**Background**
Hobby knife makers, model builders and small repair shops sharpen blades and drills and clean up small parts. Full-size grinders are too big for their benches and too coarse for the work. They need a mini belt grinder that also carries a grinding wheel and a polishing buff, ready for use together. About 3,000 will be sold a year.

**Goals**
- The belt runs at 9 m/s or more when free, with one control for off and speed.
- A rest guides a blade at any angle from 20° to 40° to the belt. The gap between rest and belt never exceeds 2 mm.
- Full power for ten minutes in a room at 35 °C.
- A belt that stretches by 1 % can still be kept taut.
- Parts and assembly cost at most €45, without the adapter.

**Constraints**
- Consumables are standard: 30 × 330 mm abrasive belts, a 75 × 20 mm wheel with a 10 mm bore rated for 35 m/s, and a 75 × 20 mm buff with a 10 mm bore.
- Power comes from an isolated 24 V, 5 A adapter with a 5.5 × 2.5 mm plug. No mains voltage enters the machine.
- It fits a shelf space 230 mm wide, 200 mm deep and 110 mm high, at every setting.
- Mass is at most 2.5 kg, so that it can be put away after use.
- It survives a hand leaning with 100 N on the rest or on the belt's working area, over the middle of the belt, and a 40 N knock on the wheel's rim.
- A 10 N push on the belt or rest, downward or level, neither tips nor slides it on a smooth bench.
- Grit and metal dust are always present and must not reach the electrics.

---

Positions run from the base's front left corner: x to the right, y to the rear, z up from the base's top.

## What the wheel, belt and adapter already decide

1. **Speed.** A 75 mm wheel reaches 35 m/s at 35 / (π × 0.075) = 149 rev/s, or 8,900 rpm. I take a 24 V motor that runs at 8,000 rpm without load, which gives 31.4 m/s. The speed control tops out at about 95 % duty, or 7,600 rpm. A 26 mm drive roller then moves the belt at π × 0.026 × 7,600 / 60 = 10.3 m/s, before drag.

2. **Power.** The motor takes 4 A, 1 A less than the adapter gives. At that current its torque is about 96 W / 838 rad/s = 0.115 N·m, or 8.8 N at the belt.

## Three tools on one shaft

3. **One motor with two shaft ends.** Separate motors would cost too much. With all the tools on one end, the outermost would sit about 70 mm out, and a 40 N knock would put 40 × 70 / 12.3 mm³ = 228 MPa on the 5 mm shaft. So the wheel goes left, and the belt and buff go right. All three always turn together.

4. **The belt lies flat, toward the user.** A 330 mm belt on 26 and 24 mm rollers needs 126 mm centres. Standing above the motor it would reach 194 mm, against 110 mm allowed. Lying flat, it takes 126 + 12.7 + 37.5 = 176 mm of depth with the wheel behind it.

5. **A third bearing beside the wheel.** On the motor shaft alone, the knock acts 37 mm from the boss and gives 120 MPa in a turning shaft. A 15 × 24 × 5 mm bearing, 22 mm from the wheel's middle, takes this load. Its aluminium carrier centres on the motor's rear boss and is screwed to the end wall through 4.5 mm holes for M3. It finds its own centre before it is tightened.

## A body without tooling

6. **Cut and folded steel.** A die-cast body might need a €30,000 tool, or €10 a machine in the first year. That is too much of €45. Base, belt frame and rest share 2.5 mm S235; housing and end wall share 1.2 mm DC01.

7. **One frame holds everything that must line up with the belt.** The motor's pilot, the idler's pivot and slot, and the rest's screws are all in its upright web. The platen folds to the right and two feet fold to the left. A new belt, running free, is 0.2 to 0.6 mm above the platen, and work presses it down.

## Keeping the belt on and taut

8. **A swinging arm.** A sliding block would need two guide faces and could cock under a side load. The arm needs one pivot and a curved slot. Its spring pulls with about 60 N on a 10.5 mm lever; the axle is 17 mm above the pivot, so the belt gets 60 × 10.5 / 17 = 37 N. At a friction of 0.3 the full torque needs about 20 N. The axle's nut then clamps the arm to the frame.

9. **Tracking by shape.** Both rollers are crowned by 0.3 mm on the radius. Rims on the drive roller leave the belt 1 mm each way, and the buff starts 3 mm from the belt's edge. There is no tracking screw, so the axes must be parallel as made.

10. **Idler.** The 24 mm aluminium roller turns on two 626 bearings. Their outer rings turn, so the seats are N7.

## A blade rest close to a moving belt

11. **Two screws, one curved slot.** The rest pivots on one M5 screw. The other runs in a slot that stops it at 15° and 45°. The rear edge is ground from below to 0.5 mm; at full thickness it would cut into the belt at 25°.

12. **Directions.** The tops of all the tools run away from the user, so a blade on the rest trails its edge. Drag tightens a right-hand nut on the wheel and a left-hand screw on the buff.

## Grit outside, air inside

13. **Closed toward the wheel.** The end wall has no vents. Air passes through ten slots in the rear wall, which start 25 mm to the side of the wheel. A rubber plug shuts the key slot in the hood. It is bedded in silicone, as moulding can use up its 0.05 mm of squeeze. Silicone also fills the 0.5 mm gaps round the end wall and along the frame, with the reliefs beside their feet, and the 22 × 3.6 mm notch that clears a foot's screw at the bottom of the rear wall. The board is varnished. It chops the motor current, and a limiter set to 4.5 A protects against a stall.

## Making 3,000 a year

- Base, frame, housing, end wall, rest: laser cut, folded where needed, powder coated. Reliefs sit beside the feet.
- Arm: 2.5 mm C45, laser cut, tapped, blackened.
- Rollers and carrier: turned from 6061. Arbor, flanges, collars and spacers: turned from free-cutting steel.
- Knob: moulded ABS. Feet and key plug: pressed NBR rubber. Label: engraved film.
- Spring: wound from 1.4 mm wire. Speed board: FR4, etched, soldered and varnished.
- Bought: motor, bearings, consumables, potentiometer with switch, socket, fasteners, silicone, bench clamp.

## Order of assembly

1. Fit stand-offs and feet to the base, then the frame, board and motor.
2. Equip and wire the housing, lower it to the left of its place and slide it home.
3. Put arbor, bearing and carrier loosely on the end wall and slide them onto the motor. Tighten the housing's and wall's screws, then the carrier's, then the arbor's set screw. Press the plug into the key slot with silicone under its head, and fill the gaps round the wall and along the frame and the notch in the rear wall with silicone.
4. Fit drive roller, arm, idler and spring.
5. Push the idler back, slip on the belt, let the spring pull and tighten the nut.
6. Fit the rest, wheel and buff. Run for one minute behind a shield.

## Check against the brief

The wheel guard, air filter, bench clamp and the board's limiter below are not yet in the model; all four hold up its release.

- **Belt speed:** not yet shown. It is 10.3 m/s at the motor's speed without load, against 9 m/s. The drag of belt, buff and seals may take 13 % of it and is to be measured; if it takes more, the drive roller must grow.
- **Wheel speed:** met, 31.4 m/s.
- **One control:** met; the knob's switch turns it off.
- **Rest angle:** met, 15° to 45°.
- **Rest gap:** as drawn, 0.7 to 1.3 mm with the belt free and up to 1.6 mm with it pressed onto the platen. The 0.4 mm left below 2 mm must cover folding errors, screw play and belt wear, so the tolerances of rest and frame must be worked out before release.
- **Belt stretch:** travel met. The idler moves 2.6 mm further forward and takes up 5.3 mm, or 1.6 %. Tension is to be tested: friction may leave only about 18 N from the spring, and tightening the nut should bring it to 28 N or more.
- **Space:** met without the wheel guard, to be checked with it: 203 mm wide, 181 mm deep with the idler fully forward, and 94 mm high with the rest at 45°.
- **Mass:** estimated at 2.07 kg, or 2.22 kg with the clamp, without guard and filter, to be weighed with them.
- **100 N lean:** met by calculation. The rest's table sees 91 MPa, and its leg about 130 MPa over the 22 mm that its two washers span. If the frame's 17 mm front foot takes it all, it sees 100 × 24.25 / 17.7 mm³ = 137 MPa. S235 yields at 235 MPa.
- **40 N knock:** the arbor's stem sees 6 MPa and the bearing about 92 N. The motor shaft's share, estimated at 31 MPa, is to be tested.
- **10 N push:** missed standing free, met by calculation with the clamp. At a friction of 0.6 an off-centre level push can slew the free machine at an estimated 6 to 7 N. A 5 mm base would add 0.52 kg, break the mass limit and still not be enough. Longer M5 screws through bench and feet can hold it down. As it must also go on the shelf, a bought 50 mm screw clamp of at most 0.15 kg comes in the box. It grips the base's front edge, 60 mm from the left, and a bench up to 39 mm thick. At 100 N it presses the right front foot down with 38 N and the left with 62 N, so each holds at least 22 N by friction. A sideways 10 N push at the belt's rear end, 138 mm behind these feet, asks 10 × 138 / 122 = 11.3 N lengthways and 5 N sideways of each, or 12.4 N together. Nor does it tip: a level push at the rest's top, 94 mm up, takes at most 10 × 94 / 122 = 7.7 N off the right front foot's 38 N, or 10 × 94 / 152 = 6.2 N off the rear feet, which bear at least half of the 20 N weight. A downward push at the belt's front end, at most 17 mm ahead of the front feet, takes only 10 × 17 / 152 = 1.1 N off the rear feet. The hold on a dusty bench is to be tested.
- **Ten minutes at 35 °C:** to be tested. A simple limiter would act at about 5.3 A cold but might fold back to 3.7 A at 100 °C, below the rated 4 A. It must stay between 4 and 5 A, hot or cold. So the board compares the voltage across a 20 mΩ metal shunt, 90 mV at 4.5 A, with a voltage reference. I allow the shunt 2 % of error, the comparator 2 % and the reference 1 %, which keeps the limit between 4.2 and 4.8 A.
- **Grit:** missed. The hood's key slot, the notch at the bottom of the rear wall and the narrow gaps round the end wall and at the frame would let dust in, so the plug and the silicone close them. The rear air slots stay open. They need a filter that sparks cannot light. Its mesh and area must be worked out against the motor's heat, and it must be fitted, dusty, for the ten-minute test, because it hinders cooling.
- **Adapter and consumables:** met, except that the limiter must still be shown to stay below 5 A. The socket takes the 5.5 × 2.5 mm plug, and only 24 V enters. The rollers suit a 330 mm belt, and wheel and buff have 10 mm seats.
- **€45:** not costed; parts and assembly must be priced for 3,000 a year before release. Guard, filter, clamp, seals and limiter make it harder to meet. One motor, shared sheet and a body without moulds or dies serve it.

One further trade-off: the buff must come off to change a belt. The bare wheel is an open hazard: eye protection is essential, and a guard must be settled before sale. A steel guard must cover the stone except where the work meets it; its wall and fixings must be worked out for a burst at 31.4 m/s. Guard and filter together must stay within the 0.28 kg that the clamp leaves.

design.py (build123d, millimetres) builds the pieces and their assembly, and ends with product, the parts list, where each made piece names the folder of its shop programs. Its other words: bodies: what moves as one, the first standing still; joins: how the copies of a body hold; joints: a tree, each at 0 in the pose drawn; holds_by: the pair that keeps a setting, or hand, or load; stops: copies that meet at the end of a range; couples: gears, screws, belts and cables; springs: their two ends; cables: drawn only; order: each copy with the way it comes from, and how far; show: about six seconds of the product at work; in_place: wound, tied or threaded where it sits; carries: the load of its use; yearly: how many are made in a year; spec: the ratings, loads, sizes and flows of such a product; tolerances: datums, sizes and fits that matter, by piece. Part 1 of 2:

FILE: design.py
"""Mini belt grinder with a grinding wheel and a buff on one motor axis."""
from math import cos, radians, sin, tan

from build123d import *


# Stock, base and feet. Heights are measured from the top of the base.
PLATE, SHEET = 2.5, 1.2
BEND_R = {PLATE: 2, SHEET: 1.3}
M4_CLEAR, M4_WIDE, PANEL_PLAY = 4.5, 5.2, 0.5  # room for folding and powder
CLINCH_HOLE, STANDOFF_HOLE, STANDOFF_L, M4_PIVOT = {4: 5.4, 5: 6.4}, 4.2, 8, 4.3
BASE_W, BASE_CORNER = 150, 11
BASE_D = 176  # rear edge
FOOT_D, FOOT_SOLE, FOOT_H, FOOT_X, FOOT_Y = 20, 17, 8, 14, 12
FOOT_WEB, FOOT_SQUEEZE, FOOT_RECESS, FOOT_HOLE = 4.5, 0.5, 11, 5.3
DECK = FOOT_H + PLATE
FEET = [(x, y) for x in (FOOT_X, BASE_W - FOOT_X) for y in (FOOT_Y, BASE_D - FOOT_Y)]

# Housing and its end wall
HOUSING_W, FRONT_Y, STEP_Y, BACK_Y, BOX_H, HOOD_H = 95, 72, 112, 160, 45, 71
KEY_SLOT, KEY_SLOT_AT = (16, 4.5), (13, 139)
PLUG_RIM, PLUG_HEAD, PLUG_NECK, PLUG_FIT = 1.5, 1.5, 3, 0.05
FLANGE, FLANGE_HOLE, FLANGE_XS, REAR_FLANGE_X = 16, 8.5, (32, 78), 22
SOCKET_X, SOCKET_Z, SOCKET_D, SOCKET_L, SOCKET_THREAD, SOCKET_PITCH = 52, 15, 8, 12, 8, 5
VENTS, VENT_W, VENT_L, VENT_PITCH, VENT_Z = 5, 3, 24, 6, 48  # in the rear wall, out of the sparks' way
INLET_X, OUTLET_X = 32, 76  # by the motor's brush end and by its fan
WALL_X, WALL_FOOT_Y, WALL_FOOT_L, WALL_SCREW_PITCH, WALL_GAP = 2, 124, 66, 50, 0.5
FLANGE_SCREWS = [(x, y + FLANGE_HOLE) for y in (FRONT_Y, BACK_Y - SHEET) for x in FLANGE_XS]
WALL_SCREWS = [(WALL_X + FLANGE_HOLE, WALL_FOOT_Y + i * WALL_SCREW_PITCH / 2) for i in (-1, 1)]

# Belt frame
FRAME_X, TOWER_H, NOSE_R = 95.5, 70, 8
FRAME_FACE = FRAME_X + PLATE
PLATEN_Y0, PLATEN_Y1, PLATEN_W, PLATEN_Z, PLATEN_CORNER = 27, STEP_Y - PLATE, 52, 56.8, 3.5
PLATEN_STEP_Y, PLATEN_REAR_W = 64, 40.5  # narrower beside the buff
RELIEF = BEND_R[PLATE] + 1.5 * PLATE
TAB_W, TAB_L, TAB_SCREW = 17, 16, 10.5
TAB_YS = (23, 100, 144)  # the long foot under the motor takes the last two
TABS = [(TAB_YS[0], TAB_W), ((TAB_YS[1] + TAB_YS[2]) / 2, TAB_YS[2] - TAB_YS[1] + TAB_W)]
TAB_SCREWS = [(FRAME_X - TAB_SCREW, y) for y in TAB_YS]

# Motor: 795 frame, two 5 mm shaft ends with flats, M4 at 29, 17.5 pilot
MOTOR_Y, MOTOR_Z = (STEP_Y + BACK_Y) / 2, 44.5
MOTOR_D, MOTOR_L, MOTOR_PCD, BOSS_D, BOSS_L = 42.2, 70.5, 29, 17.5, 4.5
SHAFT_D, SHAFT_L, SHAFT_FLAT, TAG_R, TAG_L = 5, 16, 2, 15, 5
MOTOR_END, HUB_GAP = FRAME_X - MOTOR_L, 0.5
MOTOR_TAP, WASHER_T, LOCK_WASHER_T = 5, 0.8, 0.5  # the wave washer is drawn as it is clamped, flat
MOTOR_SCREWS = [(MOTOR_Y + i * MOTOR_PCD / 2, MOTOR_Z) for i in (-1, 1)]

# Belt, and the idler on its swing arm
BELT_W, BELT_T = 30, 0.7
IDLER_D, IDLER_L = 24, 39
CROWN, CROWN_LAND, BEARING_FIT, SEAT_SPARE = 0.3, 18, 0.015, 0.3  # N7 seats
SEAT_BAND = [-0.013, 0.008]  # 19 N7, from the seat's size as drawn: the outer rings turn under the belt's pull and must sit tight
BEARING_D, BEARING_W, BEARING_RING, BEARING_SINK, IDLER_BORE = 19, 6, 10.2, 1, 17  # 626 bearings
AXLE_D, COLLAR_D, COLLAR_T, AXLE_WASHER = 6, 12, 1, (6.4, 12, 1.6)
SLEEVE_D, SLEEVE_BORE = 9, 6.1
ARM_Y, ARM_Z = 11.5, 28
ARM_L, ARM_W, ARM_LEAN, ARM_BACK, ARM_RESERVE, AXLE_SLOT = 17, 12, 4, 28, 9, 6.6  # arm and slot
IDLER_Y = ARM_Y - ARM_L * sin(radians(ARM_LEAN))
IDLER_Z = ARM_Z + ARM_L * cos(radians(ARM_LEAN))
IDLER_X = FRAME_FACE + PLATE + COLLAR_T
BELT_X = IDLER_X + IDLER_L / 2
BEARING_END = BEARING_SINK + BEARING_W
# The first bearing is pressed to its shoulder; the second, by both rings at once, to the spacer, and stays clear of its shoulder
SEAT_DEPTHS = (BEARING_END, BEARING_END + SEAT_SPARE)
SPACER_L = IDLER_L - 2 * BEARING_END

# Tension spring: it pulls the arm's tail back with 60 N, which puts 37 N on the belt
SPRING_D, SPRING_WIRE, SPRING_COILS, SPRING_FREE = 10, 1.4, 20, 48
PIN_D, PIN_L, PIN_NECK, PIN_HOOK = 4, 10, (2.4, 1.6), 8  # grooved pins whose necks take the spring's hooks
TAIL_L, TAIL_W, TAIL_DROP, ANCHOR_AT = 15, 10, 42, (86, 21)
TAIL_AT = (ARM_Y + TAIL_L * cos(radians(TAIL_DROP)), ARM_Z - TAIL_L * sin(radians(TAIL_DROP)))
NECKS = Vector(FRAME_FACE + PIN_HOOK, *TAIL_AT), Vector(FRAME_X + PIN_HOOK, *ANCHOR_AT)
SPRING_WAY = (NECKS[1] - NECKS[0]).normalized()
HOOKS = [neck + SPRING_WAY * side * (PIN_NECK[0] + SPRING_WIRE) / 2 for neck, side in zip(NECKS, (-1, 1))]
SPRING_L = (HOOKS[1] - HOOKS[0]).length

# Drive roller, which ends in the buff's journal, and buff
ROLLER_X, ROLLER_D, HUB_D, HUB_L = FRAME_X + BOSS_L + HUB_GAP, 26, 18, 3
RIM_D, RIM_T = 30, 1.5
ROLLER_SET, ROLLER_SET_ZS = 8, (7.5, 13)  # M4 set screws on the shaft's flat
SHAFT_IN, SHAFT_DRILL = SHAFT_L - HUB_GAP, (4.8, 18)
SEAT_D, JOURNAL_D, JOURNAL_L = 20, 9.9, 10  # the journal is shorter than any buff, so the washer always squeezes
BUFF_SCREW, BUFF_SCREW_L, BUFF_TAP, BUFF_DRILL = 6, 20, 18, (5, 20)
BUFF_X, BUFF_D, BUFF_RIM, BUFF_CORE = 149, 75, 20, 14
PATCH_D, PATCH_T, STITCH_DS, BUFF_WASHER = 29, 0.8, (40, 52), (6.4, 18, 1.6)
TRACK_Z = BELT_X - ROLLER_X
TRACK_W, TRACK_FLAT = 2 * (TRACK_Z - HUB_L - RIM_T), 2
RIMS_END = TRACK_Z + TRACK_W / 2 + RIM_T
SEAT_Z = BUFF_X - BUFF_CORE / 2 - PATCH_T - ROLLER_X
ROLLER_L = SEAT_Z + JOURNAL_L

# Grinding wheel 75 x 20 x 10 and its arbor
STONE_D, STONE_W, WHEEL_BORE = 75, 20, 10
ARBOR_D, ARBOR_COLLAR, ARBOR_HUB, ARBOR_L, ARBOR_REAM, ARBOR_FIT = 14.8, 17.5, 22, 61, 17, 0.01
ARBOR_SET, ARBOR_SET_Z, ARBOR_KEY, ARBOR_KEY_DRILL = 5, 6, (5.1, 6), (5.1, 8)  # M5 set screw; socket for a 5 mm hex key
STEM_D, STEM_THREAD, STEM_RELIEF, WHEEL_NUT = 9.95, 13, (7.8, 4), 8.4
CHEEK_D, CHEEK_T, CHEEK_BORE, CHEEK_RECESS, BLOTTER_T = 28, 4, 10.2, (20, 0.6), 0.3
ARBOR_X = MOTOR_END - BOSS_L - HUB_GAP
STONE_X = ARBOR_X - ARBOR_HUB - CHEEK_T - BLOTTER_T

# Bearing carrier between the motor's rear boss and the end wall, with a 6802 bearing
WHEEL_BEARING_BORE, WHEEL_BEARING_D, WHEEL_BEARING_W, WHEEL_BEARING_RING = 15, 24, 5, 17.9
CARRIER_D, CARRIER_T, CARRIER_TUBE, CARRIER_BORE, CARRIER_KEY_HOLE = 40, 6, 24, 21, 7
CARRIER_PCD, CARRIER_SLACK, CARRIER_WASHER = 32, 4.5, (3.2, 7, 0.5)  # M3 screws in wide holes
CARRIER_X = WALL_X + SHEET
CARRIER_L, ARBOR_SHOULDER = MOTOR_END - CARRIER_X, ARBOR_X - CARRIER_X
CARRIER_KEY_Z = ARBOR_SHOULDER - ARBOR_SET_Z
CARRIER_HOLES = [(CARRIER_PCD / 2 * cos(radians(a)), CARRIER_PCD / 2 * sin(radians(a))) for a in (0, 120, 240)]
CARRIER_SCREWS = [(MOTOR_Y + v, MOTOR_Z - u) for u, v in CARRIER_HOLES]

# Work rest: its own sizes are taken level, from the pivot
REST_X, REST_Y, REST_Z, REST_TILT = 90, 58, 45.5, 25
REST_L, REST_W, REST_TOP, REST_BACK, REST_NOSE = 56.5, 35, 12.5, -6.5, 1
REST_BORE, REST_EYE, REST_ANGLES, STOP_R, STOP_ANGLE = 5.3, 5.5, (15, 45), 13, 195
BEVEL, BEVEL_LAND, BEVEL_X = 15, 0.5, 5  # the nose is ground thin from below and stays about 1 above the belt
REST_GAP, REST_SPACER_D = FRAME_X - REST_X - PLATE, 11
REST_SCREWS = [(REST_Y, REST_Z), (REST_Y + STOP_R * cos(radians(STOP_ANGLE)), REST_Z + STOP_R * sin(radians(STOP_ANGLE)))]

# Knob, dial and potentiometer (M7 x 0.75 bush, slit 6 mm shaft with an 18-tooth knurl)
# The scale covers the middle of the knob's travel, in which the S-curve track goes from 5 to 95 %; off lies before the first tick
KNOB_X, KNOB_Z, KNOB_TRAVEL, SCALE_SWEEP = HOUSING_W / 2, 21, 300, 180
KNOB_OFF = (SCALE_SWEEP - KNOB_TRAVEL) / 2
SKIRT_D, SKIRT_H, GRIP_D, TOP_D, KNOB_H, FLUTES = 25, 2.5, 21.5, 19, 14.5, 16
KNOB_WALL, KNOB_BOSS_D, KNOB_BORE = 1.8, 8.2, 5.8  # the knurl bites into the bore
DIAL_W, DIAL_Z0, DIAL_Z1, DIAL_T, DIAL_CORNER = 86, 3, 42.5, 0.5, 2.5  # film thick enough to engrave
TICKS, TICK_R, TICK_L, TICK_W, TICK_DEPTH = 13, 13.5, (1.2, 3.6), (1.5, 2.7), 0.3
POT_SHAFT, POT_REACH, BUSH_D, BUSH_L, KNURL_TEETH, KNURL_ROOT, KNURL_L = 6, 15, 7, 6.5, 18, 5.4, 6
POT_D, POT_L, POT_PEG, POT_PEG_D, LUG_L, LUG_PITCH = 24, 17, 10, 2.5, 4, 6
POT_Y = FRONT_Y + SHEET

# Speed board
BOARD_W, BOARD_D, BOARD_T, BOARD_INSET, BOARD_HOLE = 58, 54, 1.6, 4, 3.2
BOARD_X, BOARD_Y, BOARD_Z = 47, 124, STANDOFF_L - PLATE
BOARD_HOLES = [(i * (BOARD_W / 2 - BOARD_INSET), j * (BOARD_D / 2 - BOARD_INSET)) for i in (-1, 1) for j in (-1, 1)]
STANDOFFS = [(BOARD_X + x, BOARD_Y + y) for x, y in BOARD_HOLES]
TERMINAL_Y, TERMINAL_PITCH, SUPPLY_TERMINAL_X, MOTOR_TERMINAL_X = -21, 5.08, -17, -4
POT_PAD_X, POT_PAD_PITCH = 9, 4.2

LOW = (Align.MIN, Align.MIN)
UP = (Align.CENTER, Align.CENTER, Align.MIN)
DOWN = (Align.CENTER, Align.CENTER, Align.MAX)


def folded(thickness, *points):
    """Section of a sheet that is folded along a mid-line."""
    with BuildSketch() as section:
        with BuildLine():
            FilletPolyline(*points, radius=BEND_R[thickness] + thickness / 2)
        trace(line_width=thickness)
    return section.sketch


def turned(*points):
    """Solid of revolution about z from (radius, z) corners."""
    with BuildPart() as body:
        with BuildSketch(Plane.XZ):
            with BuildLine():
                Polyline(*points, close=True)
            make_face()
        revolve(axis=Axis.Z)
    return body.part


def drilled(d, depth):
    """A drilled hole from z = 0 downward, with its 118 degree point."""
    return turned((0, 0), (d / 2, 0), (d / 2, -depth), (0, -depth - d / 2 / tan(radians(59))))


def curved_slot(centre, radius, start, sweep, width):
    with BuildSketch() as slot:
        with BuildLine(mode=Mode.PRIVATE) as path:
            CenterArc(centre, radius, start, sweep)
        SlotArc(path.edge(), width)
    return slot.sketch


def corners(sketch, axis, end):
    return sketch.vertices().group_by(axis)[end]


# Sheet steel

def make_base():
    """The feet's screws run straight into the plate: they only squeeze rubber."""
    with BuildPart() as base:
        with BuildSketch():
            RectangleRounded(BASE_W, BASE_D, BASE_CORNER, align=LOW)
            for places, d in ((FEET, 5), (TAB_SCREWS, M4_CLEAR), (FLANGE_SCREWS + WALL_SCREWS, M4_WIDE), (STANDOFFS, STANDOFF_HOLE)):
                with Locations(*places):
                    Circle(d / 2, mode=Mode.SUBTRACT)
        extrude(amount=-PLATE)
    return base.part


def make_frame():
    """Upright web with the platen folded to the right and two feet to the left."""
    mid, shoulder = PLATE / 2, PLATEN_Z - RELIEF
    with BuildPart() as frame:
        with BuildSketch(Plane.YZ) as web:
            Polygon((0, 0), (BACK_Y, 0), (BACK_Y, TOWER_H), (STEP_Y, TOWER_H), (STEP_Y, shoulder), (0, shoulder), align=None)
            fillet(corners(web, Axis.X, 0).sort_by(Axis.Y)[-1], NOSE_R)
            fillet(corners(web, Axis.Y, -1), SHEET)
            with Locations((STEP_Y - mid, shoulder)):
                Circle(mid, mode=Mode.SUBTRACT)
            for y, width in TABS:
                with Locations((y, 0)):
                    RectangleRounded(width + 2 * PLATE, 2 * RELIEF, 1, mode=Mode.SUBTRACT)
            add(curved_slot((ARM_Y, ARM_Z), ARM_L, 90 + ARM_LEAN - ARM_BACK, ARM_BACK + ARM_RESERVE, AXLE_SLOT), mode=Mode.SUBTRACT)
            for places, d in (([(MOTOR_Y, MOTOR_Z)], BOSS_D), (MOTOR_SCREWS, M4_CLEAR), ([(ARM_Y, ARM_Z)], M4_PIVOT),
                              (REST_SCREWS, CLINCH_HOLE[5]), ([ANCHOR_AT], PIN_D)):
                with Locations(*places):
                    Circle(d / 2, mode=Mode.SUBTRACT)
        extrude(amount=PLATE)
        with BuildSketch(Plane.XZ.offset(-PLATEN_Y1)):
            add(folded(PLATE, (mid, shoulder), (mid, PLATEN_Z - mid), (PLATEN_W, PLATEN_Z - mid)))
        extrude(amount=PLATEN_Y1 - PLATEN_Y0)
        with Locations((PLATEN_REAR_W, PLATEN_STEP_Y, 0)):
            Box(PLATEN_W, BACK_Y, TOWER_H, align=Align.MIN, mode=Mode.SUBTRACT)
        fillet(frame.edges().filter_by(Axis.Z).filter_by_position(Axis.X, PLATEN_REAR_W - 1, PLATEN_W + 1), PLATEN_CORNER)
        for y, width in TABS:
            with BuildSketch(Plane.XZ.offset(-y)):
                add(folded(PLATE, (mid, RELIEF), (mid, mid), (-TAB_L, mid)))
            extrude(amount=width / 2, both=True)
        fillet(frame.edges().filter_by(Axis.Z).group_by(Axis.X)[0], 2)
        with Locations(*[(-TAB_SCREW, y, PLATE) for y in TAB_YS]):
            Hole(M4_CLEAR / 2, PLATE)
    return frame.part


def make_housing():
    mid = SHEET / 2
    with BuildPart() as housing:
        with BuildSketch(Plane.YZ):
            add(folded(SHEET, (FRONT_Y + FLANGE, mid), (FRONT_Y + mid, mid), (FRONT_Y + mid, BOX_H - mid), (STEP_Y + mid, BOX_H - mid),
                       (STEP_Y + mid, HOOD_H - mid), (BACK_Y - mid, HOOD_H - mid), (BACK_Y - mid, mid), (BACK_Y - SHEET + FLANGE, mid)))
        extrude(amount=HOUSING_W)
        with Locations((0, BACK_Y, 0)):  # clears the rear foot's screw; silicone fills the notch that this leaves in the wall
            Box(2 * REAR_FLANGE_X, 2 * FLANGE, 6 * SHEET, mode=Mode.SUBTRACT)
        fillet(housing.edges().filter_by(Axis.Z).group_by(Axis.Y)[-1], 3)
        with BuildSketch(Plane.XY.offset(HOOD_H)):  # the hex key reaches the arbor's set screw here
            with Locations(KEY_SLOT_AT):
                SlotOverall(*KEY_SLOT)
        extrude(amount=-SHEET, mode=Mode.SUBTRACT)
        with BuildSketch(Plane.XZ.offset(-FRONT_Y)):
            with Locations((KNOB_X, KNOB_Z)):
                Circle((BUSH_D + PANEL_PLAY) / 2)
            with Locations((KNOB_X + POT_PEG, KNOB_Z)):
                Circle((POT_PEG_D + PANEL_PLAY) / 2)
        extrude(amount=-SHEET, mode=Mode.SUBTRACT)
        with BuildSketch(Plane.XZ.offset(-BACK_Y)):
            with Locations((SOCKET_X, SOCKET_Z)):
                Circle((SOCKET_D + PANEL_PLAY) / 2)
            with Locations((INLET_X, VENT_Z), (OUTLET_X, VENT_Z)), GridLocations(VENT_PITCH, 0, VENTS, 1):
                SlotOverall(VENT_L, VENT_W, rotation=90)
        extrude(amount=SHEET, mode=Mode.SUBTRACT)
        with Locations(*FLANGE_SCREWS):
            Cylinder(CLINCH_HOLE[4] / 2, SHEET, align=UP, mode=Mode.SUBTRACT)
    return housing.part


def make_end_wall():
    """Shuts the grit out and holds the bearing carrier: stiff in its plane, it yields along the axis to suit the motor"""
    inset, mid, hem = SHEET + WALL_GAP, SHEET / 2, 3 * SHEET
    with BuildPart() as wall:
        with BuildSketch(Plane.YZ.offset(WALL_X)) as plate:
            Polygon((FRONT_Y + inset, inset), (BACK_Y - inset, inset), (BACK_Y - inset, HOOD_H - inset), (STEP_Y + inset, HOOD_H - inset),
                    (STEP_Y + inset, BOX_H - inset), (FRONT_Y + inset, BOX_H - inset), align=None)
            fillet(plate.vertices(), 1.5)
            with Locations((WALL_FOOT_Y, 0)):
                RectangleRounded(WALL_FOOT_L + 4 * SHEET, 2 * hem, 0.5, mode=Mode.SUBTRACT)
            for places, d in (([(MOTOR_Y, MOTOR_Z)], CARRIER_BORE), (CARRIER_SCREWS, CARRIER_SLACK)):
                with Locations(*places):
                    Circle(d / 2, mode=Mode.SUBTRACT)
        extrude(amount=SHEET)
        with BuildSketch(Plane.XZ.offset(-WALL_FOOT_Y)), Locations((WALL_X, 0)):
            add(folded(SHEET, (mid, hem), (mid, mid), (FLANGE, mid)))
        extrude(amount=WALL_FOOT_L / 2, both=True)
        fillet(wall.edges().filter_by(Axis.Z).group_by(Axis.X)[-1], 2)
        with Locations(*WALL_SCREWS):
            Cylinder(CLINCH_HOLE[4] / 2, SHEET, align=UP, mode=Mode.SUBTRACT)
    return wall.part


def make_rest_blank():
    """Table with a leg that is clamped to the frame at its pivot and through a curved slot, which limits its angle."""
    mid, front, shoulder = PLATE / 2, REST_BACK - REST_W, REST_EYE
    first, last = (STOP_ANGLE + a for a in REST_ANGLES)
    rim = [Vector(STOP_R + REST_EYE + 1, 0).rotate(Axis.Z, a) for a in (first, last + 12)]
    with BuildPart() as rest:
        with BuildSketch(Plane.YZ) as leg:
            Polygon((front, shoulder), (front, REST_NOSE), *rim, (REST_EYE, -REST_EYE), (REST_EYE, shoulder), align=None)
            fillet(leg.vertices().sort_by(Axis.X)[2:], 4)
            Circle(REST_BORE / 2, mode=Mode.SUBTRACT)
            add(curved_slot((0, 0), STOP_R, first, last - first, REST_BORE), mode=Mode.SUBTRACT)
        extrude(amount=PLATE)
        with BuildSketch(Plane.XZ.offset(-REST_BACK)):
            add(folded(PLATE, (mid, shoulder), (mid, REST_TOP - mid), (REST_L, REST_TOP - mid)))
        extrude(amount=REST_W)
        fillet(rest.edges().filter_by(Axis.Z).group_by(Axis.X)[-1], 1)
    return rest.part


def make_rest():
    rise = PLATE - BEVEL_LAND
    with BuildPart() as rest:
        add(make_rest_blank())
        with BuildSketch(Plane.YZ.offset(BEVEL_X)), Locations((REST_BACK, REST_TOP - PLATE)):
            Polygon((0, 0), (0, rise), (-rise / tan(radians(BEVEL)), 0), align=None)
        extrude(amount=REST_L, mode=Mode.SUBTRACT)
    return rest.part


def arm_tail():
    return Vector(TAIL_L, 0).rotate(Axis.Z, -90 - ARM_LEAN - TAIL_DROP)

def make_arm():
    """The spring on its tail tensions the belt while the axle's nut is slack; the nut then clamps it square to the frame"""
    with BuildPart() as arm:
        with BuildSketch():
            SlotCenterPoint((ARM_L / 2, 0), (0, 0), ARM_W)
            SlotCenterPoint(arm_tail() / 2, (0, 0), TAIL_W)
            for centre, d in (((0, 0), M4_PIVOT), ((ARM_L, 0), AXLE_D), (arm_tail(), PIN_D)):
                with Locations(centre):
                    Circle(d / 2, mode=Mode.SUBTRACT)
        extrude(amount=PLATE)
    return arm.part


def make_spring():
    """The room that its coils and hooks take, from pin to pin"""
    return make_ring(SPRING_D - 2 * SPRING_WIRE, SPRING_D, SPRING_L)


# Turned pieces

def roller_track():
    """(radius, z) corners of the crown, from rim to rim."""
    r, end = ROLLER_D / 2, TRACK_W / 2
    half = [(r - CROWN, end), (r - CROWN, end - TRACK_FLAT), (r, CROWN_LAND / 2)]
    return [(x, TRACK_Z - z) for x, z in half] + [(x, TRACK_Z + z) for x, z in reversed(half)]

def make_drive_roller():
    """The crown centres the belt and the rims keep it off the buff. The bore's end seats on the shaft.
    The buff's screw is left-handed, so that the drag tightens it"""
    hub, rim, seat, journal = HUB_D / 2, RIM_D / 2, SEAT_D / 2, JOURNAL_D / 2
    with BuildPart() as roller:
        add(turned((0, 0), (hub, 0), (hub, HUB_L), (rim, HUB_L), (rim, HUB_L + RIM_T), *roller_track(), (rim, RIMS_END - RIM_T), (rim, RIMS_END),
                   (seat, RIMS_END), (seat, SEAT_Z), (journal, SEAT_Z), (journal, ROLLER_L - 0.5), (journal - 0.5, ROLLER_L), (0, ROLLER_L)))
        add(drilled(*SHAFT_DRILL), rotation=(180, 0, 0), mode=Mode.SUBTRACT)
        Cylinder(SHAFT_D / 2, SHAFT_IN, align=UP, mode=Mode.SUBTRACT)
        with Locations((0, 0, ROLLER_L)):
            add(drilled(*BUFF_DRILL), mode=Mode.SUBTRACT)
            Cylinder(BUFF_SCREW / 2, BUFF_TAP, align=DOWN, mode=Mode.SUBTRACT)
        with Locations(*[(0, 0, z) for z in ROLLER_SET_ZS]):
            Cylinder(2, ROLLER_D, rotation=(0, -90, 0), align=UP, mode=Mode.SUBTRACT)
    return roller.part


def make_arbor():
    """Its collar seats on the bearing, and the stone's drag tightens its right-hand M10 thread.
    A hex key in its end holds the whole spindle while the stone or the buff is changed"""
    hub, fit, collar = ARBOR_D / 2, (WHEEL_BEARING_BORE + ARBOR_FIT) / 2, ARBOR_COLLAR / 2
    stem, neck, thread = STEM_D / 2, STEM_RELIEF[0] / 2, WHEEL_BORE / 2
    journal, start = ARBOR_SHOULDER - WHEEL_BEARING_W, ARBOR_L - STEM_THREAD
    with BuildPart() as arbor:
        add(turned((0, 0), (hub - 0.5, 0), (hub, 0.5), (hub, journal - 0.5), (fit, journal), (fit, ARBOR_SHOULDER), (collar, ARBOR_SHOULDER),
                   (collar, ARBOR_HUB), (stem, ARBOR_HUB), (stem, start - STEM_RELIEF[1]), (neck, start - STEM_RELIEF[1]), (neck, start),
                   (thread, start), (thread, ARBOR_L - 1), (thread - 1, ARBOR_L), (0, ARBOR_L)))
        add(drilled(*SHAFT_DRILL), rotation=(180, 0, 0), mode=Mode.SUBTRACT)
        Cylinder(SHAFT_D / 2, ARBOR_REAM, align=UP, mode=Mode.SUBTRACT)
        with Locations((0, 0, ARBOR_SET_Z)):
            Cylinder(ARBOR_SET / 2, ARBOR_D, rotation=(0, 90, 0), align=UP, mode=Mode.SUBTRACT)
        with Locations((0, 0, ARBOR_L)):
            add(drilled(*ARBOR_KEY_DRILL), mode=Mode.SUBTRACT)
        with BuildSketch(Plane.XY.offset(ARBOR_L)):
            RegularPolygon(ARBOR_KEY[0] / 2, 6, major_radius=False)
        extrude(amount=-ARBOR_KEY[1], mode=Mode.SUBTRACT)
    return arbor.part


def make_carrier():
    """Centred on the motor's rear boss, it bears the arbor beside the stone and keeps the wires off it."""
    flange, tube, seat, bore, boss = CARRIER_D / 2, CARRIER_TUBE / 2, WHEEL_BEARING_D / 2, CARRIER_BORE / 2, BOSS_D / 2
    with BuildPart() as carrier:
        add(turned((seat, 0), (flange, 0), (flange, CARRIER_T), (tube, CARRIER_T), (tube, CARRIER_L), (boss, CARRIER_L),
                   (boss, CARRIER_L - BOSS_L), (bore, CARRIER_L - BOSS_L), (bore, WHEEL_BEARING_W), (seat, WHEEL_BEARING_W)))
        with Locations(*CARRIER_HOLES):
            Cylinder(3 / 2, CARRIER_T, align=UP, mode=Mode.SUBTRACT)
        with Locations((0, 0, CARRIER_KEY_Z)):
            Cylinder(CARRIER_KEY_HOLE / 2, CARRIER_D, rotation=(0, -90, 0), align=UP, mode=Mode.SUBTRACT)
    return carrier.part


def make_wheel_flange():
    """Recessed, so that it grips the stone at its rim"""
    with BuildPart() as flange:
        Cylinder(CHEEK_D / 2, CHEEK_T, align=UP)
        with Locations((0, 0, CHEEK_T)):
            CounterBoreHole(CHEEK_BORE / 2, CHEEK_RECESS[0] / 2, CHEEK_RECESS[1])
    return flange.part


def make_idler():
    r, taper = IDLER_D / 2, (IDLER_L - CROWN_LAND) / 2
    with BuildPart() as idler:
        add(turned((0, 0), (r - CROWN, 0), (r, taper), (r, IDLER_L - taper), (r - CROWN, IDLER_L), (0, IDLER_L)))
        for end, depth in zip((Rot(180, 0, 0), Pos(0, 0, IDLER_L)), SEAT_DEPTHS):
            with Locations(end):
                CounterBoreHole(IDLER_BORE / 2, (BEARING_D - BEARING_FIT) / 2, depth)
        chamfer(idler.edges().group_by(Axis.Z)[0] + idler.edges().group_by(Axis.Z)[-1], 0.3)
    return idler.part


def make_collar():
    """Bears on a bearing's inner ring only."""
    with BuildPart() as collar:
        Cylinder(COLLAR_D / 2, COLLAR_T, align=UP)
        Cylinder(SLEEVE_D / 2, COLLAR_T + BEARING_SINK, align=UP)
        Hole(SLEEVE_BORE / 2)
    return collar.part


def make_ring(bore, outside, length):
    with BuildPart() as ring:
        Cylinder(outside / 2, length, align=UP)
        Hole(bore / 2)
    return ring.part


def make_bearing_spacer():
    return make_ring(SLEEVE_BORE, SLEEVE_D, SPACER_L)


def make_rest_spacer():
    return make_ring(REST_BORE, REST_SPACER_D, REST_GAP)


# Plastics, rubber and the board

def make_knob():
    grip, top, floor = GRIP_D / 2, TOP_D / 2, KNOB_H - KNOB_WALL
    slant = Vector(top - grip, 0, KNOB_H - SKIRT_H)
    with BuildPart() as knob:
        add(turned((0, 0), (SKIRT_D / 2, 0), (SKIRT_D / 2 - 0.1, SKIRT_H - 1), (grip, SKIRT_H), (top, KNOB_H), (0, KNOB_H)))
        fillet(knob.edges().sort_by(Axis.Z)[-1], 0.5)
        with PolarLocations(0, FLUTES, 180 / FLUTES):
            with Locations(Plane((grip + 0.3, 0, SKIRT_H + 0.2), z_dir=slant).location):
                Cylinder(0.9, KNOB_H, align=UP, mode=Mode.SUBTRACT)
        for z, outer, inner, width in ((1, grip + 0.7, top / 2 - 0.5, 1.6), (KNOB_H + 0.4, top + 0.4, top / 2, 1.1)):  # pointer
            with BuildSketch(Plane.XY.offset(z)), Locations((-(outer + inner) / 2, 0)):
                Rectangle(outer - inner, width)
        loft()
        Cone(grip - KNOB_WALL, top - KNOB_WALL, floor, align=UP, mode=Mode.SUBTRACT)
        with BuildSketch(Plane.XY.offset(floor)):
            Circle(KNOB_BOSS_D / 2)
        extrude(amount=-KNURL_L, taper=0.6)
        fillet(knob.edges().filter_by_position(Axis.Z, floor - 0.01, floor + 0.01), 0.45)
        Cylinder(KNOB_BORE / 2, floor, align=UP, mode=Mode.SUBTRACT)
    return knob.part


def ticks():
    """Angle, length and width of each tick; they grow with the speed."""
    steps = [i / (TICKS - 1) for i in range(TICKS)]
    return [(SCALE_SWEEP * (1 - s), *(a + (b - a) * s for a, b in (TICK_L, TICK_W))) for s in steps]


def make_dial():
    with BuildPart() as dial:
        with BuildSketch():
            with Locations((0, (DIAL_Z0 + DIAL_Z1) / 2 - KNOB_Z)):
                RectangleRounded(DIAL_W, DIAL_Z1 - DIAL_Z0, DIAL_CORNER)
            Circle((BUSH_D + PANEL_PLAY) / 2, mode=Mode.SUBTRACT)
        extrude(amount=DIAL_T)
        with BuildSketch(Plane.XY.offset(DIAL_T)):
            for angle, length, width in ticks():
                with PolarLocations(TICK_R + length / 2, 1, angle):
                    Rectangle(length, width)
        extrude(amount=-TICK_DEPTH, mode=Mode.SUBTRACT)
    return dial.part


def make_foot():
    with BuildPart() as foot:
        Cone(FOOT_SOLE / 2, FOOT_D / 2, FOOT_H, align=UP)
        fillet(foot.edges().sort_by(Axis.Z)[0], 1)
        Cone(FOOT_RECESS / 2, FOOT_RECESS / 2 - 0.2, FOOT_H - FOOT_WEB, align=UP, mode=Mode.SUBTRACT)
        Hole(FOOT_HOLE / 2)
    return foot.part


def make_key_plug():
    """Keeps grit out of the key slot, which squeezes its neck"""
    with BuildPart() as plug:
        with BuildSketch():
            SlotOverall(KEY_SLOT[0] + 2 * PLUG_RIM, KEY_SLOT[1] + 2 * PLUG_RIM)
        extrude(amount=PLUG_HEAD)
        with BuildSketch():
            SlotOverall(*(size + PLUG_FIT for size in KEY_SLOT))
        extrude(amount=-PLUG_NECK)
    return plug.part


def make_board():
    with BuildPart() as board:
        with BuildSketch():
            Rectangle(BOARD_W, BOARD_D)
            with Locations(*BOARD_HOLES):
                Circle(BOARD_HOLE / 2, mode=Mode.SUBTRACT)
        extrude(amount=BOARD_T)
    return board.part


# Bought units

def make_motor():
    with BuildPart() as motor:
        Cylinder(MOTOR_D / 2, MOTOR_L, align=DOWN)
        fillet(motor.edges().sort_by(Axis.Z)[-1], 1.5)
        with Locations((0, 0, -MOTOR_L / 2)):
            Cylinder(BOSS_D / 2, MOTOR_L + 2 * BOSS_L)
        Hole(SHAFT_D / 2 + 0.05)
        with GridLocations(0, MOTOR_PCD, 1, 2):
            Cylinder(2, MOTOR_TAP, align=DOWN, mode=Mode.SUBTRACT)
        with Locations((0, 0, -MOTOR_L)), GridLocations(0, 2 * TAG_R, 1, 2):
            Box(4.8, 0.5, TAG_L, align=DOWN)
        with Locations((0, 0, -12)), GridLocations(MOTOR_D, 0, 2, 1):  # fan openings
            Box(6, 14, 6, mode=Mode.SUBTRACT)
        with Locations((0, 0, -MOTOR_L)), PolarLocations(TAG_R + 1, 4, 30):  # air inlets
            Cylinder(2.5, 3, align=UP, mode=Mode.SUBTRACT)
    return motor.part


def make_motor_shaft():
    with BuildPart() as shaft:
        with Locations((0, 0, -MOTOR_L / 2)):
            Cylinder(SHAFT_D / 2, MOTOR_L + 2 * (BOSS_L + SHAFT_L))
        with Locations(*[(-SHAFT_FLAT - 1, 0, z) for z in (BOSS_L + SHAFT_L, -MOTOR_L - BOSS_L - SHAFT_L)]):
            Box(2, SHAFT_D, 2 * (SHAFT_L - 2), mode=Mode.SUBTRACT)
    return shaft.part


def make_belt():
    """Lies on the drive roller, at its origin, and on the idler."""
    idler = Vector(IDLER_Y - MOTOR_Y, IDLER_Z - MOTOR_Z)
    lean = (ROLLER_D - IDLER_D) / 2 / idler.length
    along, across = idler.normalized(), idler.normalized().rotate(Axis.Z, 90)
    low, high = (along * lean + across * side * (1 - lean ** 2) ** 0.5 for side in (1, -1))
    with BuildPart() as belt:
        with BuildSketch(Plane.YZ):
            for grow, mode in ((BELT_T, Mode.ADD), (0, Mode.SUBTRACT)):
                big, small = ROLLER_D / 2 + grow, IDLER_D / 2 + grow
                with BuildLine():
                    ThreePointArc(low * big, -along * big, high * big)
                    Line(high * big, idler + high * small)
                    ThreePointArc(idler + high * small, idler + along * small, idler + low * small)
                    Line(idler + low * small, low * big)
                make_face(mode=mode)
        extrude(amount=BELT_W / 2, both=True)
    return belt.part


def make_buff():
    """Cotton plies sewn in two rings, with the middle as the washer squeezes it."""
    core, rim, r, patch = BUFF_CORE / 2, BUFF_RIM / 2, BUFF_D / 2, PATCH_D / 2 + 0.5
    with BuildPart() as buff:
        with BuildSketch(Plane.XZ) as section:
            Polygon((WHEEL_BORE / 2, -core), (patch, -core), (r, -rim), (r, rim), (patch, core), (WHEEL_BORE / 2, core), align=None)
            fillet(corners(section, Axis.X, -1), 2.5)
            for d in STITCH_DS:
                with Locations((d / 2, 0)), GridLocations(0, 2 * (core + (rim - core) * (d / 2 - patch) / (r - patch)), 1, 2):
                    Circle(0.6, mode=Mode.SUBTRACT)
        revolve(axis=Axis.Z)
    return buff.part


def make_pot():
    with BuildPart() as pot:
        Cylinder(POT_D / 2, POT_L, align=DOWN)
        Cylinder(BUSH_D / 2, BUSH_L, align=UP)
        Cylinder(POT_SHAFT / 2 + 0.05, BUSH_L, align=UP, mode=Mode.SUBTRACT)
        with Locations((POT_PEG, 0)):
            Cylinder(POT_PEG_D / 2, 1, align=UP)
        with Locations((0, POT_D / 2, -POT_L / 2)), GridLocations(LUG_PITCH, 0, 3, 1):  # track and wiper lugs
            Box(2.5, 2 * LUG_L, 0.5)
        with Locations((0, 0, -POT_L)), GridLocations(2 * LUG_PITCH, 0, 2, 1):  # switch lugs
            Box(0.5, 3, LUG_L, align=DOWN)
    return pot.part


def make_pot_shaft():
    with BuildPart() as shaft:
        Cylinder(POT_SHAFT / 2, POT_REACH - KNURL_L - 1, align=UP)
        Cylinder(KNURL_ROOT / 2 - 0.2, POT_REACH, align=UP)
        with BuildSketch(Plane.XY.offset(POT_REACH)):
            Polygon(*(Vector((POT_SHAFT if i % 2 else KNURL_ROOT) / 2, 0).rotate(Axis.Z, 180 * i / KNURL_TEETH) for i in range(2 * KNURL_TEETH)), align=None)
        extrude(amount=-KNURL_L)
        with Locations((0, 0, POT_REACH)):
            Box(2 * POT_SHAFT, 0.8, KNURL_L, align=DOWN, mode=Mode.SUBTRACT)
    return shaft.part


def make_socket():
    """Takes a 5.5 x 2.5 DC plug."""
    with BuildPart() as socket:
        add(turned((0, -SOCKET_L), (3.4, -SOCKET_L), (3.4, -SOCKET_THREAD), (SOCKET_D / 2, -SOCKET_THREAD), (SOCKET_D / 2, 0),
                   (5.5, 0), (5.5, 2), (2.8, 2), (2.8, -7.5), (1.25, -7.5), (1.25, 0), (0, 0)))
        with Locations((0, 0, -SOCKET_L)), GridLocations(SOCKET_PITCH, 0, 2, 1):
            Box(0.5, 2.5, LUG_L, align=DOWN)
    return socket.part


# Fasteners

def make_screw(d, length, head_d, head_h, crown, key=None):
    """crown: the head's edge radius; key: its hexagon socket, or else a cross recess."""
    with BuildPart() as screw:
        Cylinder(head_d / 2, head_h, align=UP)
        fillet(screw.edges().sort_by(Axis.Z)[-1], crown)
        Cylinder(d / 2, length, align=DOWN)
        chamfer(screw.edges().sort_by(Axis.Z)[0], d / 10)
        with BuildSketch(Plane.XY.offset(head_h)):
            if key:
                RegularPolygon(key / 2, 6, major_radius=False)
            else:
                Rectangle(d, d / 4)
                Rectangle(d / 4, d)
        extrude(amount=-0.55 * head_h, mode=Mode.SUBTRACT)
    return screw.part


def make_button_screw(d, length, head_d, head_h, key):
    with BuildPart() as screw:
        with BuildSketch(Plane.XZ):
            with BuildLine():
                side = Polyline((0.35 * d, head_h), (0, head_h), (0, -length), (0.4 * d, -length), (d / 2, d / 10 - length),
                                (d / 2, 0), (head_d / 2, 0), (head_d / 2, 0.15 * head_h))
                RadiusArc(side @ 0, side @ 1, 1.1 * d)
            make_face()
        revolve(axis=Axis.Z)
        with BuildSketch(Plane.XY.offset(head_h)):
            RegularPolygon(key / 2, 6, major_radius=False)
        extrude(amount=-0.6 * head_h, mode=Mode.SUBTRACT)
    return screw.part


def make_set_screw(d, length):
    with BuildPart() as screw:
        Cylinder(d / 2, length, align=DOWN)
        chamfer(screw.edges().sort_by(Axis.Z)[0], 0.5)
        with BuildSketch():
            RegularPolygon(d / 4, 6, major_radius=False)
        extrude(amount=-2, mode=Mode.SUBTRACT)
    return screw.part


def make_spring_pin():
    r, neck, low, high = PIN_D / 2, PIN_NECK[0] / 2, PIN_HOOK - PIN_NECK[1] / 2, PIN_HOOK + PIN_NECK[1] / 2
    return turned((0, 0), (r, 0), (r, low), (neck, low), (neck, high), (r, high), (r, PIN_L), (0, PIN_L))


def make_nut(d, flats, height, insert=0):
    with BuildPart() as nut:
        with BuildSketch():
            RegularPolygon(flats / 2, 6, major_radius=False)
        extrude(amount=height)
        edge = flats / 20
        add(turned((0, 0), (flats / 2, 0), (0.6 * flats, edge), (0.6 * flats, height - edge), (flats / 2, height), (0, height)), mode=Mode.INTERSECT)
        if insert:
            Cylinder(0.46 * flats, height + insert, align=UP)
        Hole(d / 2)
    return nut.part


def make_clinch_nut(d, body):
    with BuildPart() as nut:
        Cylinder(body / 2, 2, align=UP)
        Cylinder(CLINCH_HOLE[d] / 2, 0.9, align=DOWN)
        Hole(d / 2)
    return nut.part


RIGHT, LEFT, FRONT, BACK, UNDER = Rot(0, 90, 0), Rot(0, -90, 0), Rot(90, 0, 0), Rot(-90, 0, 0), Rot(180, 0, 0)


def at(x, y, z):
    """A point whose height is measured from the top of the base."""
    return [x, y, DECK + z]


def place(x, y, z, turn=Rot()):
    return Pos(*at(x, y, z)) * turn


def on_motor(x, turn=RIGHT):
    return place(x, MOTOR_Y, MOTOR_Z, turn)


def on_axle(x, turn=RIGHT):
    return place(x, IDLER_Y, IDLER_Z, turn)


def on_pot(z):
    return place(KNOB_X, POT_Y - z, KNOB_Z, FRONT)


if __name__ == "__main__":
    foot, flange, collar, clinch_nut = make_foot(), make_wheel_flange(), make_collar(), make_clinch_nut(4, 7.9)
    pan_screw, board_screw = make_screw(4, 8, 8, 3.1, 1.7), make_screw(3, 6, 5.6, 2.4, 1.3)
    frame_screw, frame_nut = make_screw(4, 10, 8, 3.1, 1.7), make_nut(4, 7, 3.2)
    washer, lock_washer = make_ring(4.3, 9, WASHER_T), make_ring(4.3, 9, LOCK_WASHER_T)
    foot_screw, standoff = make_button_screw(5, 8, 9.5, 2.75, 3), make_ring(3, STANDOFF_HOLE, STANDOFF_L)
    inner_ring, outer_ring = make_ring(AXLE_D, BEARING_RING, BEARING_W), make_ring(BEARING_RING + 0.2, BEARING_D, BEARING_W)
    blotter, patch = make_ring(WHEEL_BORE + 0.5, CHEEK_D + 2, BLOTTER_T), make_ring(WHEEL_BORE, PATCH_D, PATCH_T)
    roller_screw, spring_pin = make_set_screw(4, ROLLER_SET), make_spring_pin()
    carrier_washer, carrier_screw = make_ring(*CARRIER_WASHER), make_button_screw(3, 8, 5.7, 1.65, 2)
    rest_nut, rest_spacer = make_clinch_nut(5, 8.7), make_rest_spacer()
    rest_washer, rest_screw = make_ring(REST_BORE, 10, 1), make_screw(5, 12, 8.5, 5, 0.5, 4)
    bearing_xs = (IDLER_X + BEARING_SINK, IDLER_X + IDLER_L - BEARING_END)
    stone_back, buff_face = STONE_X - STONE_W - BLOTTER_T, BUFF_X + BUFF_CORE / 2 + PATCH_T
    assembly = Compound(children=[
        place(0, 0, 0) * make_base(),  # Base-1
        *[Pos(x, y, 0) * foot for x, y in FEET],  # Foot
        *[Pos(x, y, FOOT_H - FOOT_WEB + FOOT_SQUEEZE) * UNDER * foot_screw for x, y in FEET],  # Foot screw
        place(FRAME_X, 0, 0) * make_frame(),  # Belt frame-1
        *[place(x, y, PLATE) * frame_screw for x, y in TAB_SCREWS],  # Frame screw
        *[place(x, y, -PLATE, UNDER) * frame_nut for x, y in TAB_SCREWS],  # Frame nut
        *[place(x, y, -PLATE) * standoff for x, y in STANDOFFS],  # Standoff

        place(BOARD_X, BOARD_Y, BOARD_Z) * make_board(),  # Speed board-1
        *[place(x, y, BOARD_Z + BOARD_T) * board_screw for x, y in STANDOFFS],  # Board screw
        on_motor(FRAME_X) * make_motor(),  # Motor-1
        on_motor(FRAME_X) * make_motor_shaft(),  # Motor shaft-1
        *[place(FRAME_FACE, y, z, RIGHT) * washer for y, z in MOTOR_SCREWS],  # Motor washer
        *[place(FRAME_FACE + WASHER_T, y, z, RIGHT) * lock_washer for y, z in MOTOR_SCREWS],  # Motor lock washer
        *[place(FRAME_FACE + WASHER_T + LOCK_WASHER_T, y, z, RIGHT) * pan_screw for y, z in MOTOR_SCREWS],  # Motor screw
        place(0, 0, 0) * make_housing(),  # Housing-1
        place(0, 0, 0) * make_end_wall(),  # End wall-1
        place(*KEY_SLOT_AT, HOOD_H) * make_key_plug(),  # Key plug-1
        *[place(x, y, SHEET) * clinch_nut for x, y in FLANGE_SCREWS + WALL_SCREWS],  # Clinch nut
        *[place(x, y, -PLATE, UNDER) * pan_screw for x, y in FLANGE_SCREWS + WALL_SCREWS],  # Housing screw
        on_pot(SHEET) * make_dial(),  # Dial label-1
        on_pot(0) * make_pot(),  # Potentiometer-1
        on_pot(0) * make_pot_shaft(),  # Potentiometer shaft-1
        on_pot(SHEET + DIAL_T) * make_nut(BUSH_D, 10, 2),  # Potentiometer nut-1
        on_pot(POT_REACH + KNOB_WALL - KNOB_H) * make_knob(),  # Knob-1

        place(SOCKET_X, BACK_Y, SOCKET_Z, BACK) * make_socket(),  # DC socket-1
        place(SOCKET_X, BACK_Y - SHEET, SOCKET_Z, FRONT) * make_nut(SOCKET_D, 13, 4),  # Socket nut-1
        on_motor(ROLLER_X) * make_drive_roller(),  # Drive roller-1
        *[place(ROLLER_X + z, MOTOR_Y, MOTOR_Z + SHAFT_FLAT + ROLLER_SET) * roller_screw for z in ROLLER_SET_ZS],  # Roller set screw
        on_motor(BUFF_X) * make_buff(),  # Buff-1
        *[on_motor(x) * patch for x in (ROLLER_X + SEAT_Z, buff_face - PATCH_T)],  # Buff centre
        on_motor(buff_face) * make_ring(*BUFF_WASHER),  # Buff washer-1
        on_motor(buff_face + BUFF_WASHER[2]) * make_button_screw(BUFF_SCREW, BUFF_SCREW_L, 13.6, 3.3, 4),  # Buff screw-1
        on_motor(CARRIER_X) * make_carrier(),  # Bearing carrier-1
        *[place(WALL_X, y, z, LEFT) * carrier_washer for y, z in CARRIER_SCREWS],  # Carrier washer
        *[place(WALL_X - CARRIER_WASHER[2], y, z, LEFT) * carrier_screw for y, z in CARRIER_SCREWS],  # Carrier screw
        on_motor(CARRIER_X) * make_ring(WHEEL_BEARING_BORE, WHEEL_BEARING_RING, WHEEL_BEARING_W),  # Wheel bearing inner ring-1
        on_motor(CARRIER_X) * make_ring(WHEEL_BEARING_RING + 0.2, WHEEL_BEARING_D, WHEEL_BEARING_W),  # Wheel bearing outer ring-1
        on_motor(ARBOR_X, LEFT) * make_arbor(),  # Wheel arbor-1
        place(ARBOR_X - ARBOR_SET_Z, MOTOR_Y, MOTOR_Z + SHAFT_FLAT + ARBOR_SET) * make_set_screw(ARBOR_SET, ARBOR_SET),  # Arbor set screw-1
        on_motor(ARBOR_X - ARBOR_HUB, LEFT) * flange,  # Wheel flange-1
        on_motor(stone_back - CHEEK_T) * flange,  # Wheel flange-2
        *[on_motor(x) * blotter for x in (STONE_X, stone_back)],  # Blotter
        on_motor(STONE_X, LEFT) * make_ring(WHEEL_BORE, STONE_D, STONE_W),  # Grinding wheel-1
        on_motor(stone_back - CHEEK_T, LEFT) * make_nut(WHEEL_BORE, 16, WHEEL_NUT),  # Wheel nut-1
        place(FRAME_FACE, ARM_Y, ARM_Z, RIGHT) * Rot(0, 0, 180 + ARM_LEAN) * make_arm(),  # Tension arm-1
        place(FRAME_X, ARM_Y, ARM_Z, LEFT) * make_button_screw(4, 12, 7.6, 2.2, 2.5),  # Arm screw-1
        place(FRAME_FACE + PLATE, ARM_Y, ARM_Z, RIGHT) * Rot(0, 0, 30) * make_nut(4, 7, 3.2, 1.8),  # Arm nut-1
        place(FRAME_FACE, *TAIL_AT, RIGHT) * spring_pin,  # Spring pin-1
        place(FRAME_X, *ANCHOR_AT, RIGHT) * spring_pin,  # Spring pin-2
        Plane(at(*HOOKS[0]), x_dir=SPRING_WAY.cross(Vector(1, 0, 0)), z_dir=SPRING_WAY).location * make_spring(),  # Tension spring-1
        on_axle(IDLER_X) * make_idler(),  # Idler roller-1
        *[on_axle(x) * inner_ring for x in bearing_xs],  # Bearing inner ring
        *[on_axle(x) * outer_ring for x in bearing_xs],  # Bearing outer ring
        on_axle(IDLER_X + BEARING_END) * make_bearing_spacer(),  # Bearing spacer-1
        on_axle(IDLER_X - COLLAR_T) * collar,  # Axle collar-1
        on_axle(IDLER_X + IDLER_L + COLLAR_T, LEFT) * collar,  # Axle collar-2
        on_axle(IDLER_X + IDLER_L + COLLAR_T) * make_screw(AXLE_D, 55, 10, 6, 0.6, 5),  # Axle screw-1
        on_axle(FRAME_X, LEFT) * make_ring(*AXLE_WASHER),  # Axle washer-1
        on_axle(FRAME_X - AXLE_WASHER[2], LEFT) * make_nut(AXLE_D, 10, 5.2),  # Axle nut-1
        on_motor(BELT_X, Rot()) * make_belt(),  # Belt-1
        place(REST_X, REST_Y, REST_Z, Rot(-REST_TILT, 0, 0)) * make_rest(),  # Work rest-1
        *[place(FRAME_X, y, z, LEFT) * rest_spacer for y, z in REST_SCREWS],  # Rest spacer
        *[place(REST_X, y, z, LEFT) * rest_washer for y, z in REST_SCREWS],  # Rest washer
        *[place(REST_X - 1, y, z, LEFT) * rest_screw for y, z in REST_SCREWS],  # Rest screw
        *[place(FRAME_FACE, y, z, RIGHT) * rest_nut for y, z in REST_SCREWS],  # Rest nut
    ])


def copies(name, count):
    return [f"{name}-{i + 1}" for i in range(count)]


def made(folder, material, finish, **more):
    return {"folder": folder, "material": material, "finish": finish, **more}


def thread(male, d, pitch, start, end, y=0):
    return {"male": male, "d": d, "pitch": pitch, "from": [0, y, start], "to": [0, y, end]}


def wire(d, colour, *points):
    return {"d": d, "finish": f"{colour} plastic", "through": [["frame", point, way] for point, way in points]}


BLACK, STEEL, ALLOY = "#30322f paint", "free-cutting steel 11SMnPb30", "aluminium 6061-T6"
MOTOR = "brushed DC motor 795, 24 V 96 W, 8000 rpm without load, two shaft ends, ball bearings, inner fan, thermal cut-out"
POT = "potentiometer 24 mm 10k S-curve (W taper) with 5 A rotary switch, M7 bush, knurled shaft, 300 degree stops"
STONE = "vitrified grinding wheel 75 x 20 x 10, 35 m/s, with blotters"
BUFF = "stitched cotton buff 75 x 20 x 10 with leather centres"
LOCKED = " with thread-lock patch"
X, Y, Z, NX, NY, NZ = [1, 0, 0], [0, 1, 0], [0, 0, 1], [-1, 0, 0], [0, -1, 0], [0, 0, -1]

SPINDLE = ["Motor shaft-1", "Drive roller-1", "Buff-1", "Buff washer-1", "Buff screw-1", "Wheel arbor-1", "Arbor set screw-1", "Wheel bearing inner ring-1",
           "Grinding wheel-1", "Wheel nut-1", *(c for name in ("Roller set screw", "Buff centre", "Wheel flange", "Blotter") for c in copies(name, 2))]

# Wire ends: socket, switch, board, motor and back. An isolated 24 V 5 A adapter outside feeds the socket
BOARD_TOP, ENTRY_Y = BOARD_Z + BOARD_T, BOARD_Y + TERMINAL_Y
MOTOR_POLES, SUPPLY_POLES = ([at(BOARD_X + x + i * TERMINAL_PITCH, ENTRY_Y - 3, BOARD_TOP + 4) for i in (0, 1)] for x in (MOTOR_TERMINAL_X, SUPPLY_TERMINAL_X))
POT_PADS = [at(BOARD_X + POT_PAD_X + i * POT_PAD_PITCH, ENTRY_Y, BOARD_TOP) for i in range(3)]
POT_LUGS = [at(KNOB_X + i * LUG_PITCH, POT_Y + POT_L / 2, KNOB_Z + POT_D / 2 + LUG_L) for i in (-1, 0, 1)]
SWITCH_LUGS = [at(KNOB_X + i * LUG_PITCH, POT_Y + POT_L + LUG_L, KNOB_Z) for i in (-1, 1)]
SOCKET_LUGS = [at(SOCKET_X + i * SOCKET_PITCH / 2, BACK_Y - SOCKET_L - LUG_L, SOCKET_Z) for i in (-1, 1)]
MOTOR_TAGS = [at(MOTOR_END - TAG_L / 2, MOTOR_Y + i * TAG_R, MOTOR_Z - 2.4) for i in (-1, 1)]

product = {
    "name": "Mini belt grinder with grinding wheel and buff",
    "yearly": 3000,
    "pieces": {
        "Base": made("base", "mild steel S235", BLACK),
        "Belt frame": made("belt_frame", "mild steel S235", BLACK),
        "Housing": made("housing", "steel DC01", BLACK),
        "End wall": made("end_wall", "steel DC01", BLACK),
        "Work rest": made("work_rest", "mild steel S235", BLACK),
        "Tension arm": made("tension_arm", "steel C45", "blackened steel",
                            threads=[{"male": False, "d": AXLE_D, "pitch": 1, "from": [ARM_L, 0, PLATE], "to": [ARM_L, 0, 0]}]),
        "Tension spring": made("tension_spring", "spring steel", "blackened steel"),
        "Drive roller": made("drive_roller", ALLOY, "aluminium"),
        "Idler roller": made("idler_roller", ALLOY, "aluminium"),
        "Bearing carrier": made("bearing_carrier", ALLOY, "aluminium"),
        "Wheel arbor": made("wheel_arbor", STEEL, "zinc steel"),
        "Wheel flange": made("wheel_flange", STEEL, "zinc steel"),
        "Axle collar": made("axle_collar", STEEL, "zinc steel"),
        "Bearing spacer": made("bearing_spacer", STEEL, "zinc steel"),
        "Rest spacer": made("rest_spacer", STEEL, "blackened steel"),
        "Knob": made("knob", "ABS", "black plastic"),
        "Dial label": made("dial_label", "PET", "#dfe3e8 plastic"),
        "Foot": made("foot", "rubber NBR", "black rubber"),
        "Key plug": made("key_plug", "rubber NBR", "black rubber"),
        "Speed board": made("speed_board", "FR4", "green plastic"),
        "Motor": {"bought": MOTOR, "finish": "zinc steel", "material": "steel", "grams": 350,
                  "threads": [thread(False, 4, 0.7, 0, -MOTOR_TAP, i * MOTOR_PCD / 2) for i in (-1, 1)]},
        "Motor shaft": {"bought": MOTOR, "finish": "steel", "material": "steel", "grams": 20},
        "Potentiometer": {"bought": POT, "finish": "zinc steel", "material": "steel", "grams": 18, "threads": [thread(True, BUSH_D, 0.75, 0, BUSH_L)]},
        "Potentiometer shaft": {"bought": POT, "finish": "aluminium", "material": "aluminium", "grams": 1},
        "Potentiometer nut": {"bought": "panel nut M7 x 0.75", "finish": "zinc steel", "material": "steel", "grams": 1, "threads": [thread(False, BUSH_D, 0.75, 0, 2)]},
        "DC socket": {"bought": "DC panel socket 5.5 x 2.5, 24 V 5 A, M8 x 1", "finish": "black plastic", "material": "PA6", "grams": 3,
                      "threads": [thread(True, SOCKET_D, 1, 0, -SOCKET_THREAD)]},
        "Belt": {"bought": "abrasive cloth belt 30 x 330", "finish": "#c8341c fabric", "inside": "#9a6a3a fabric", "material": "fabric", "grams": 7},
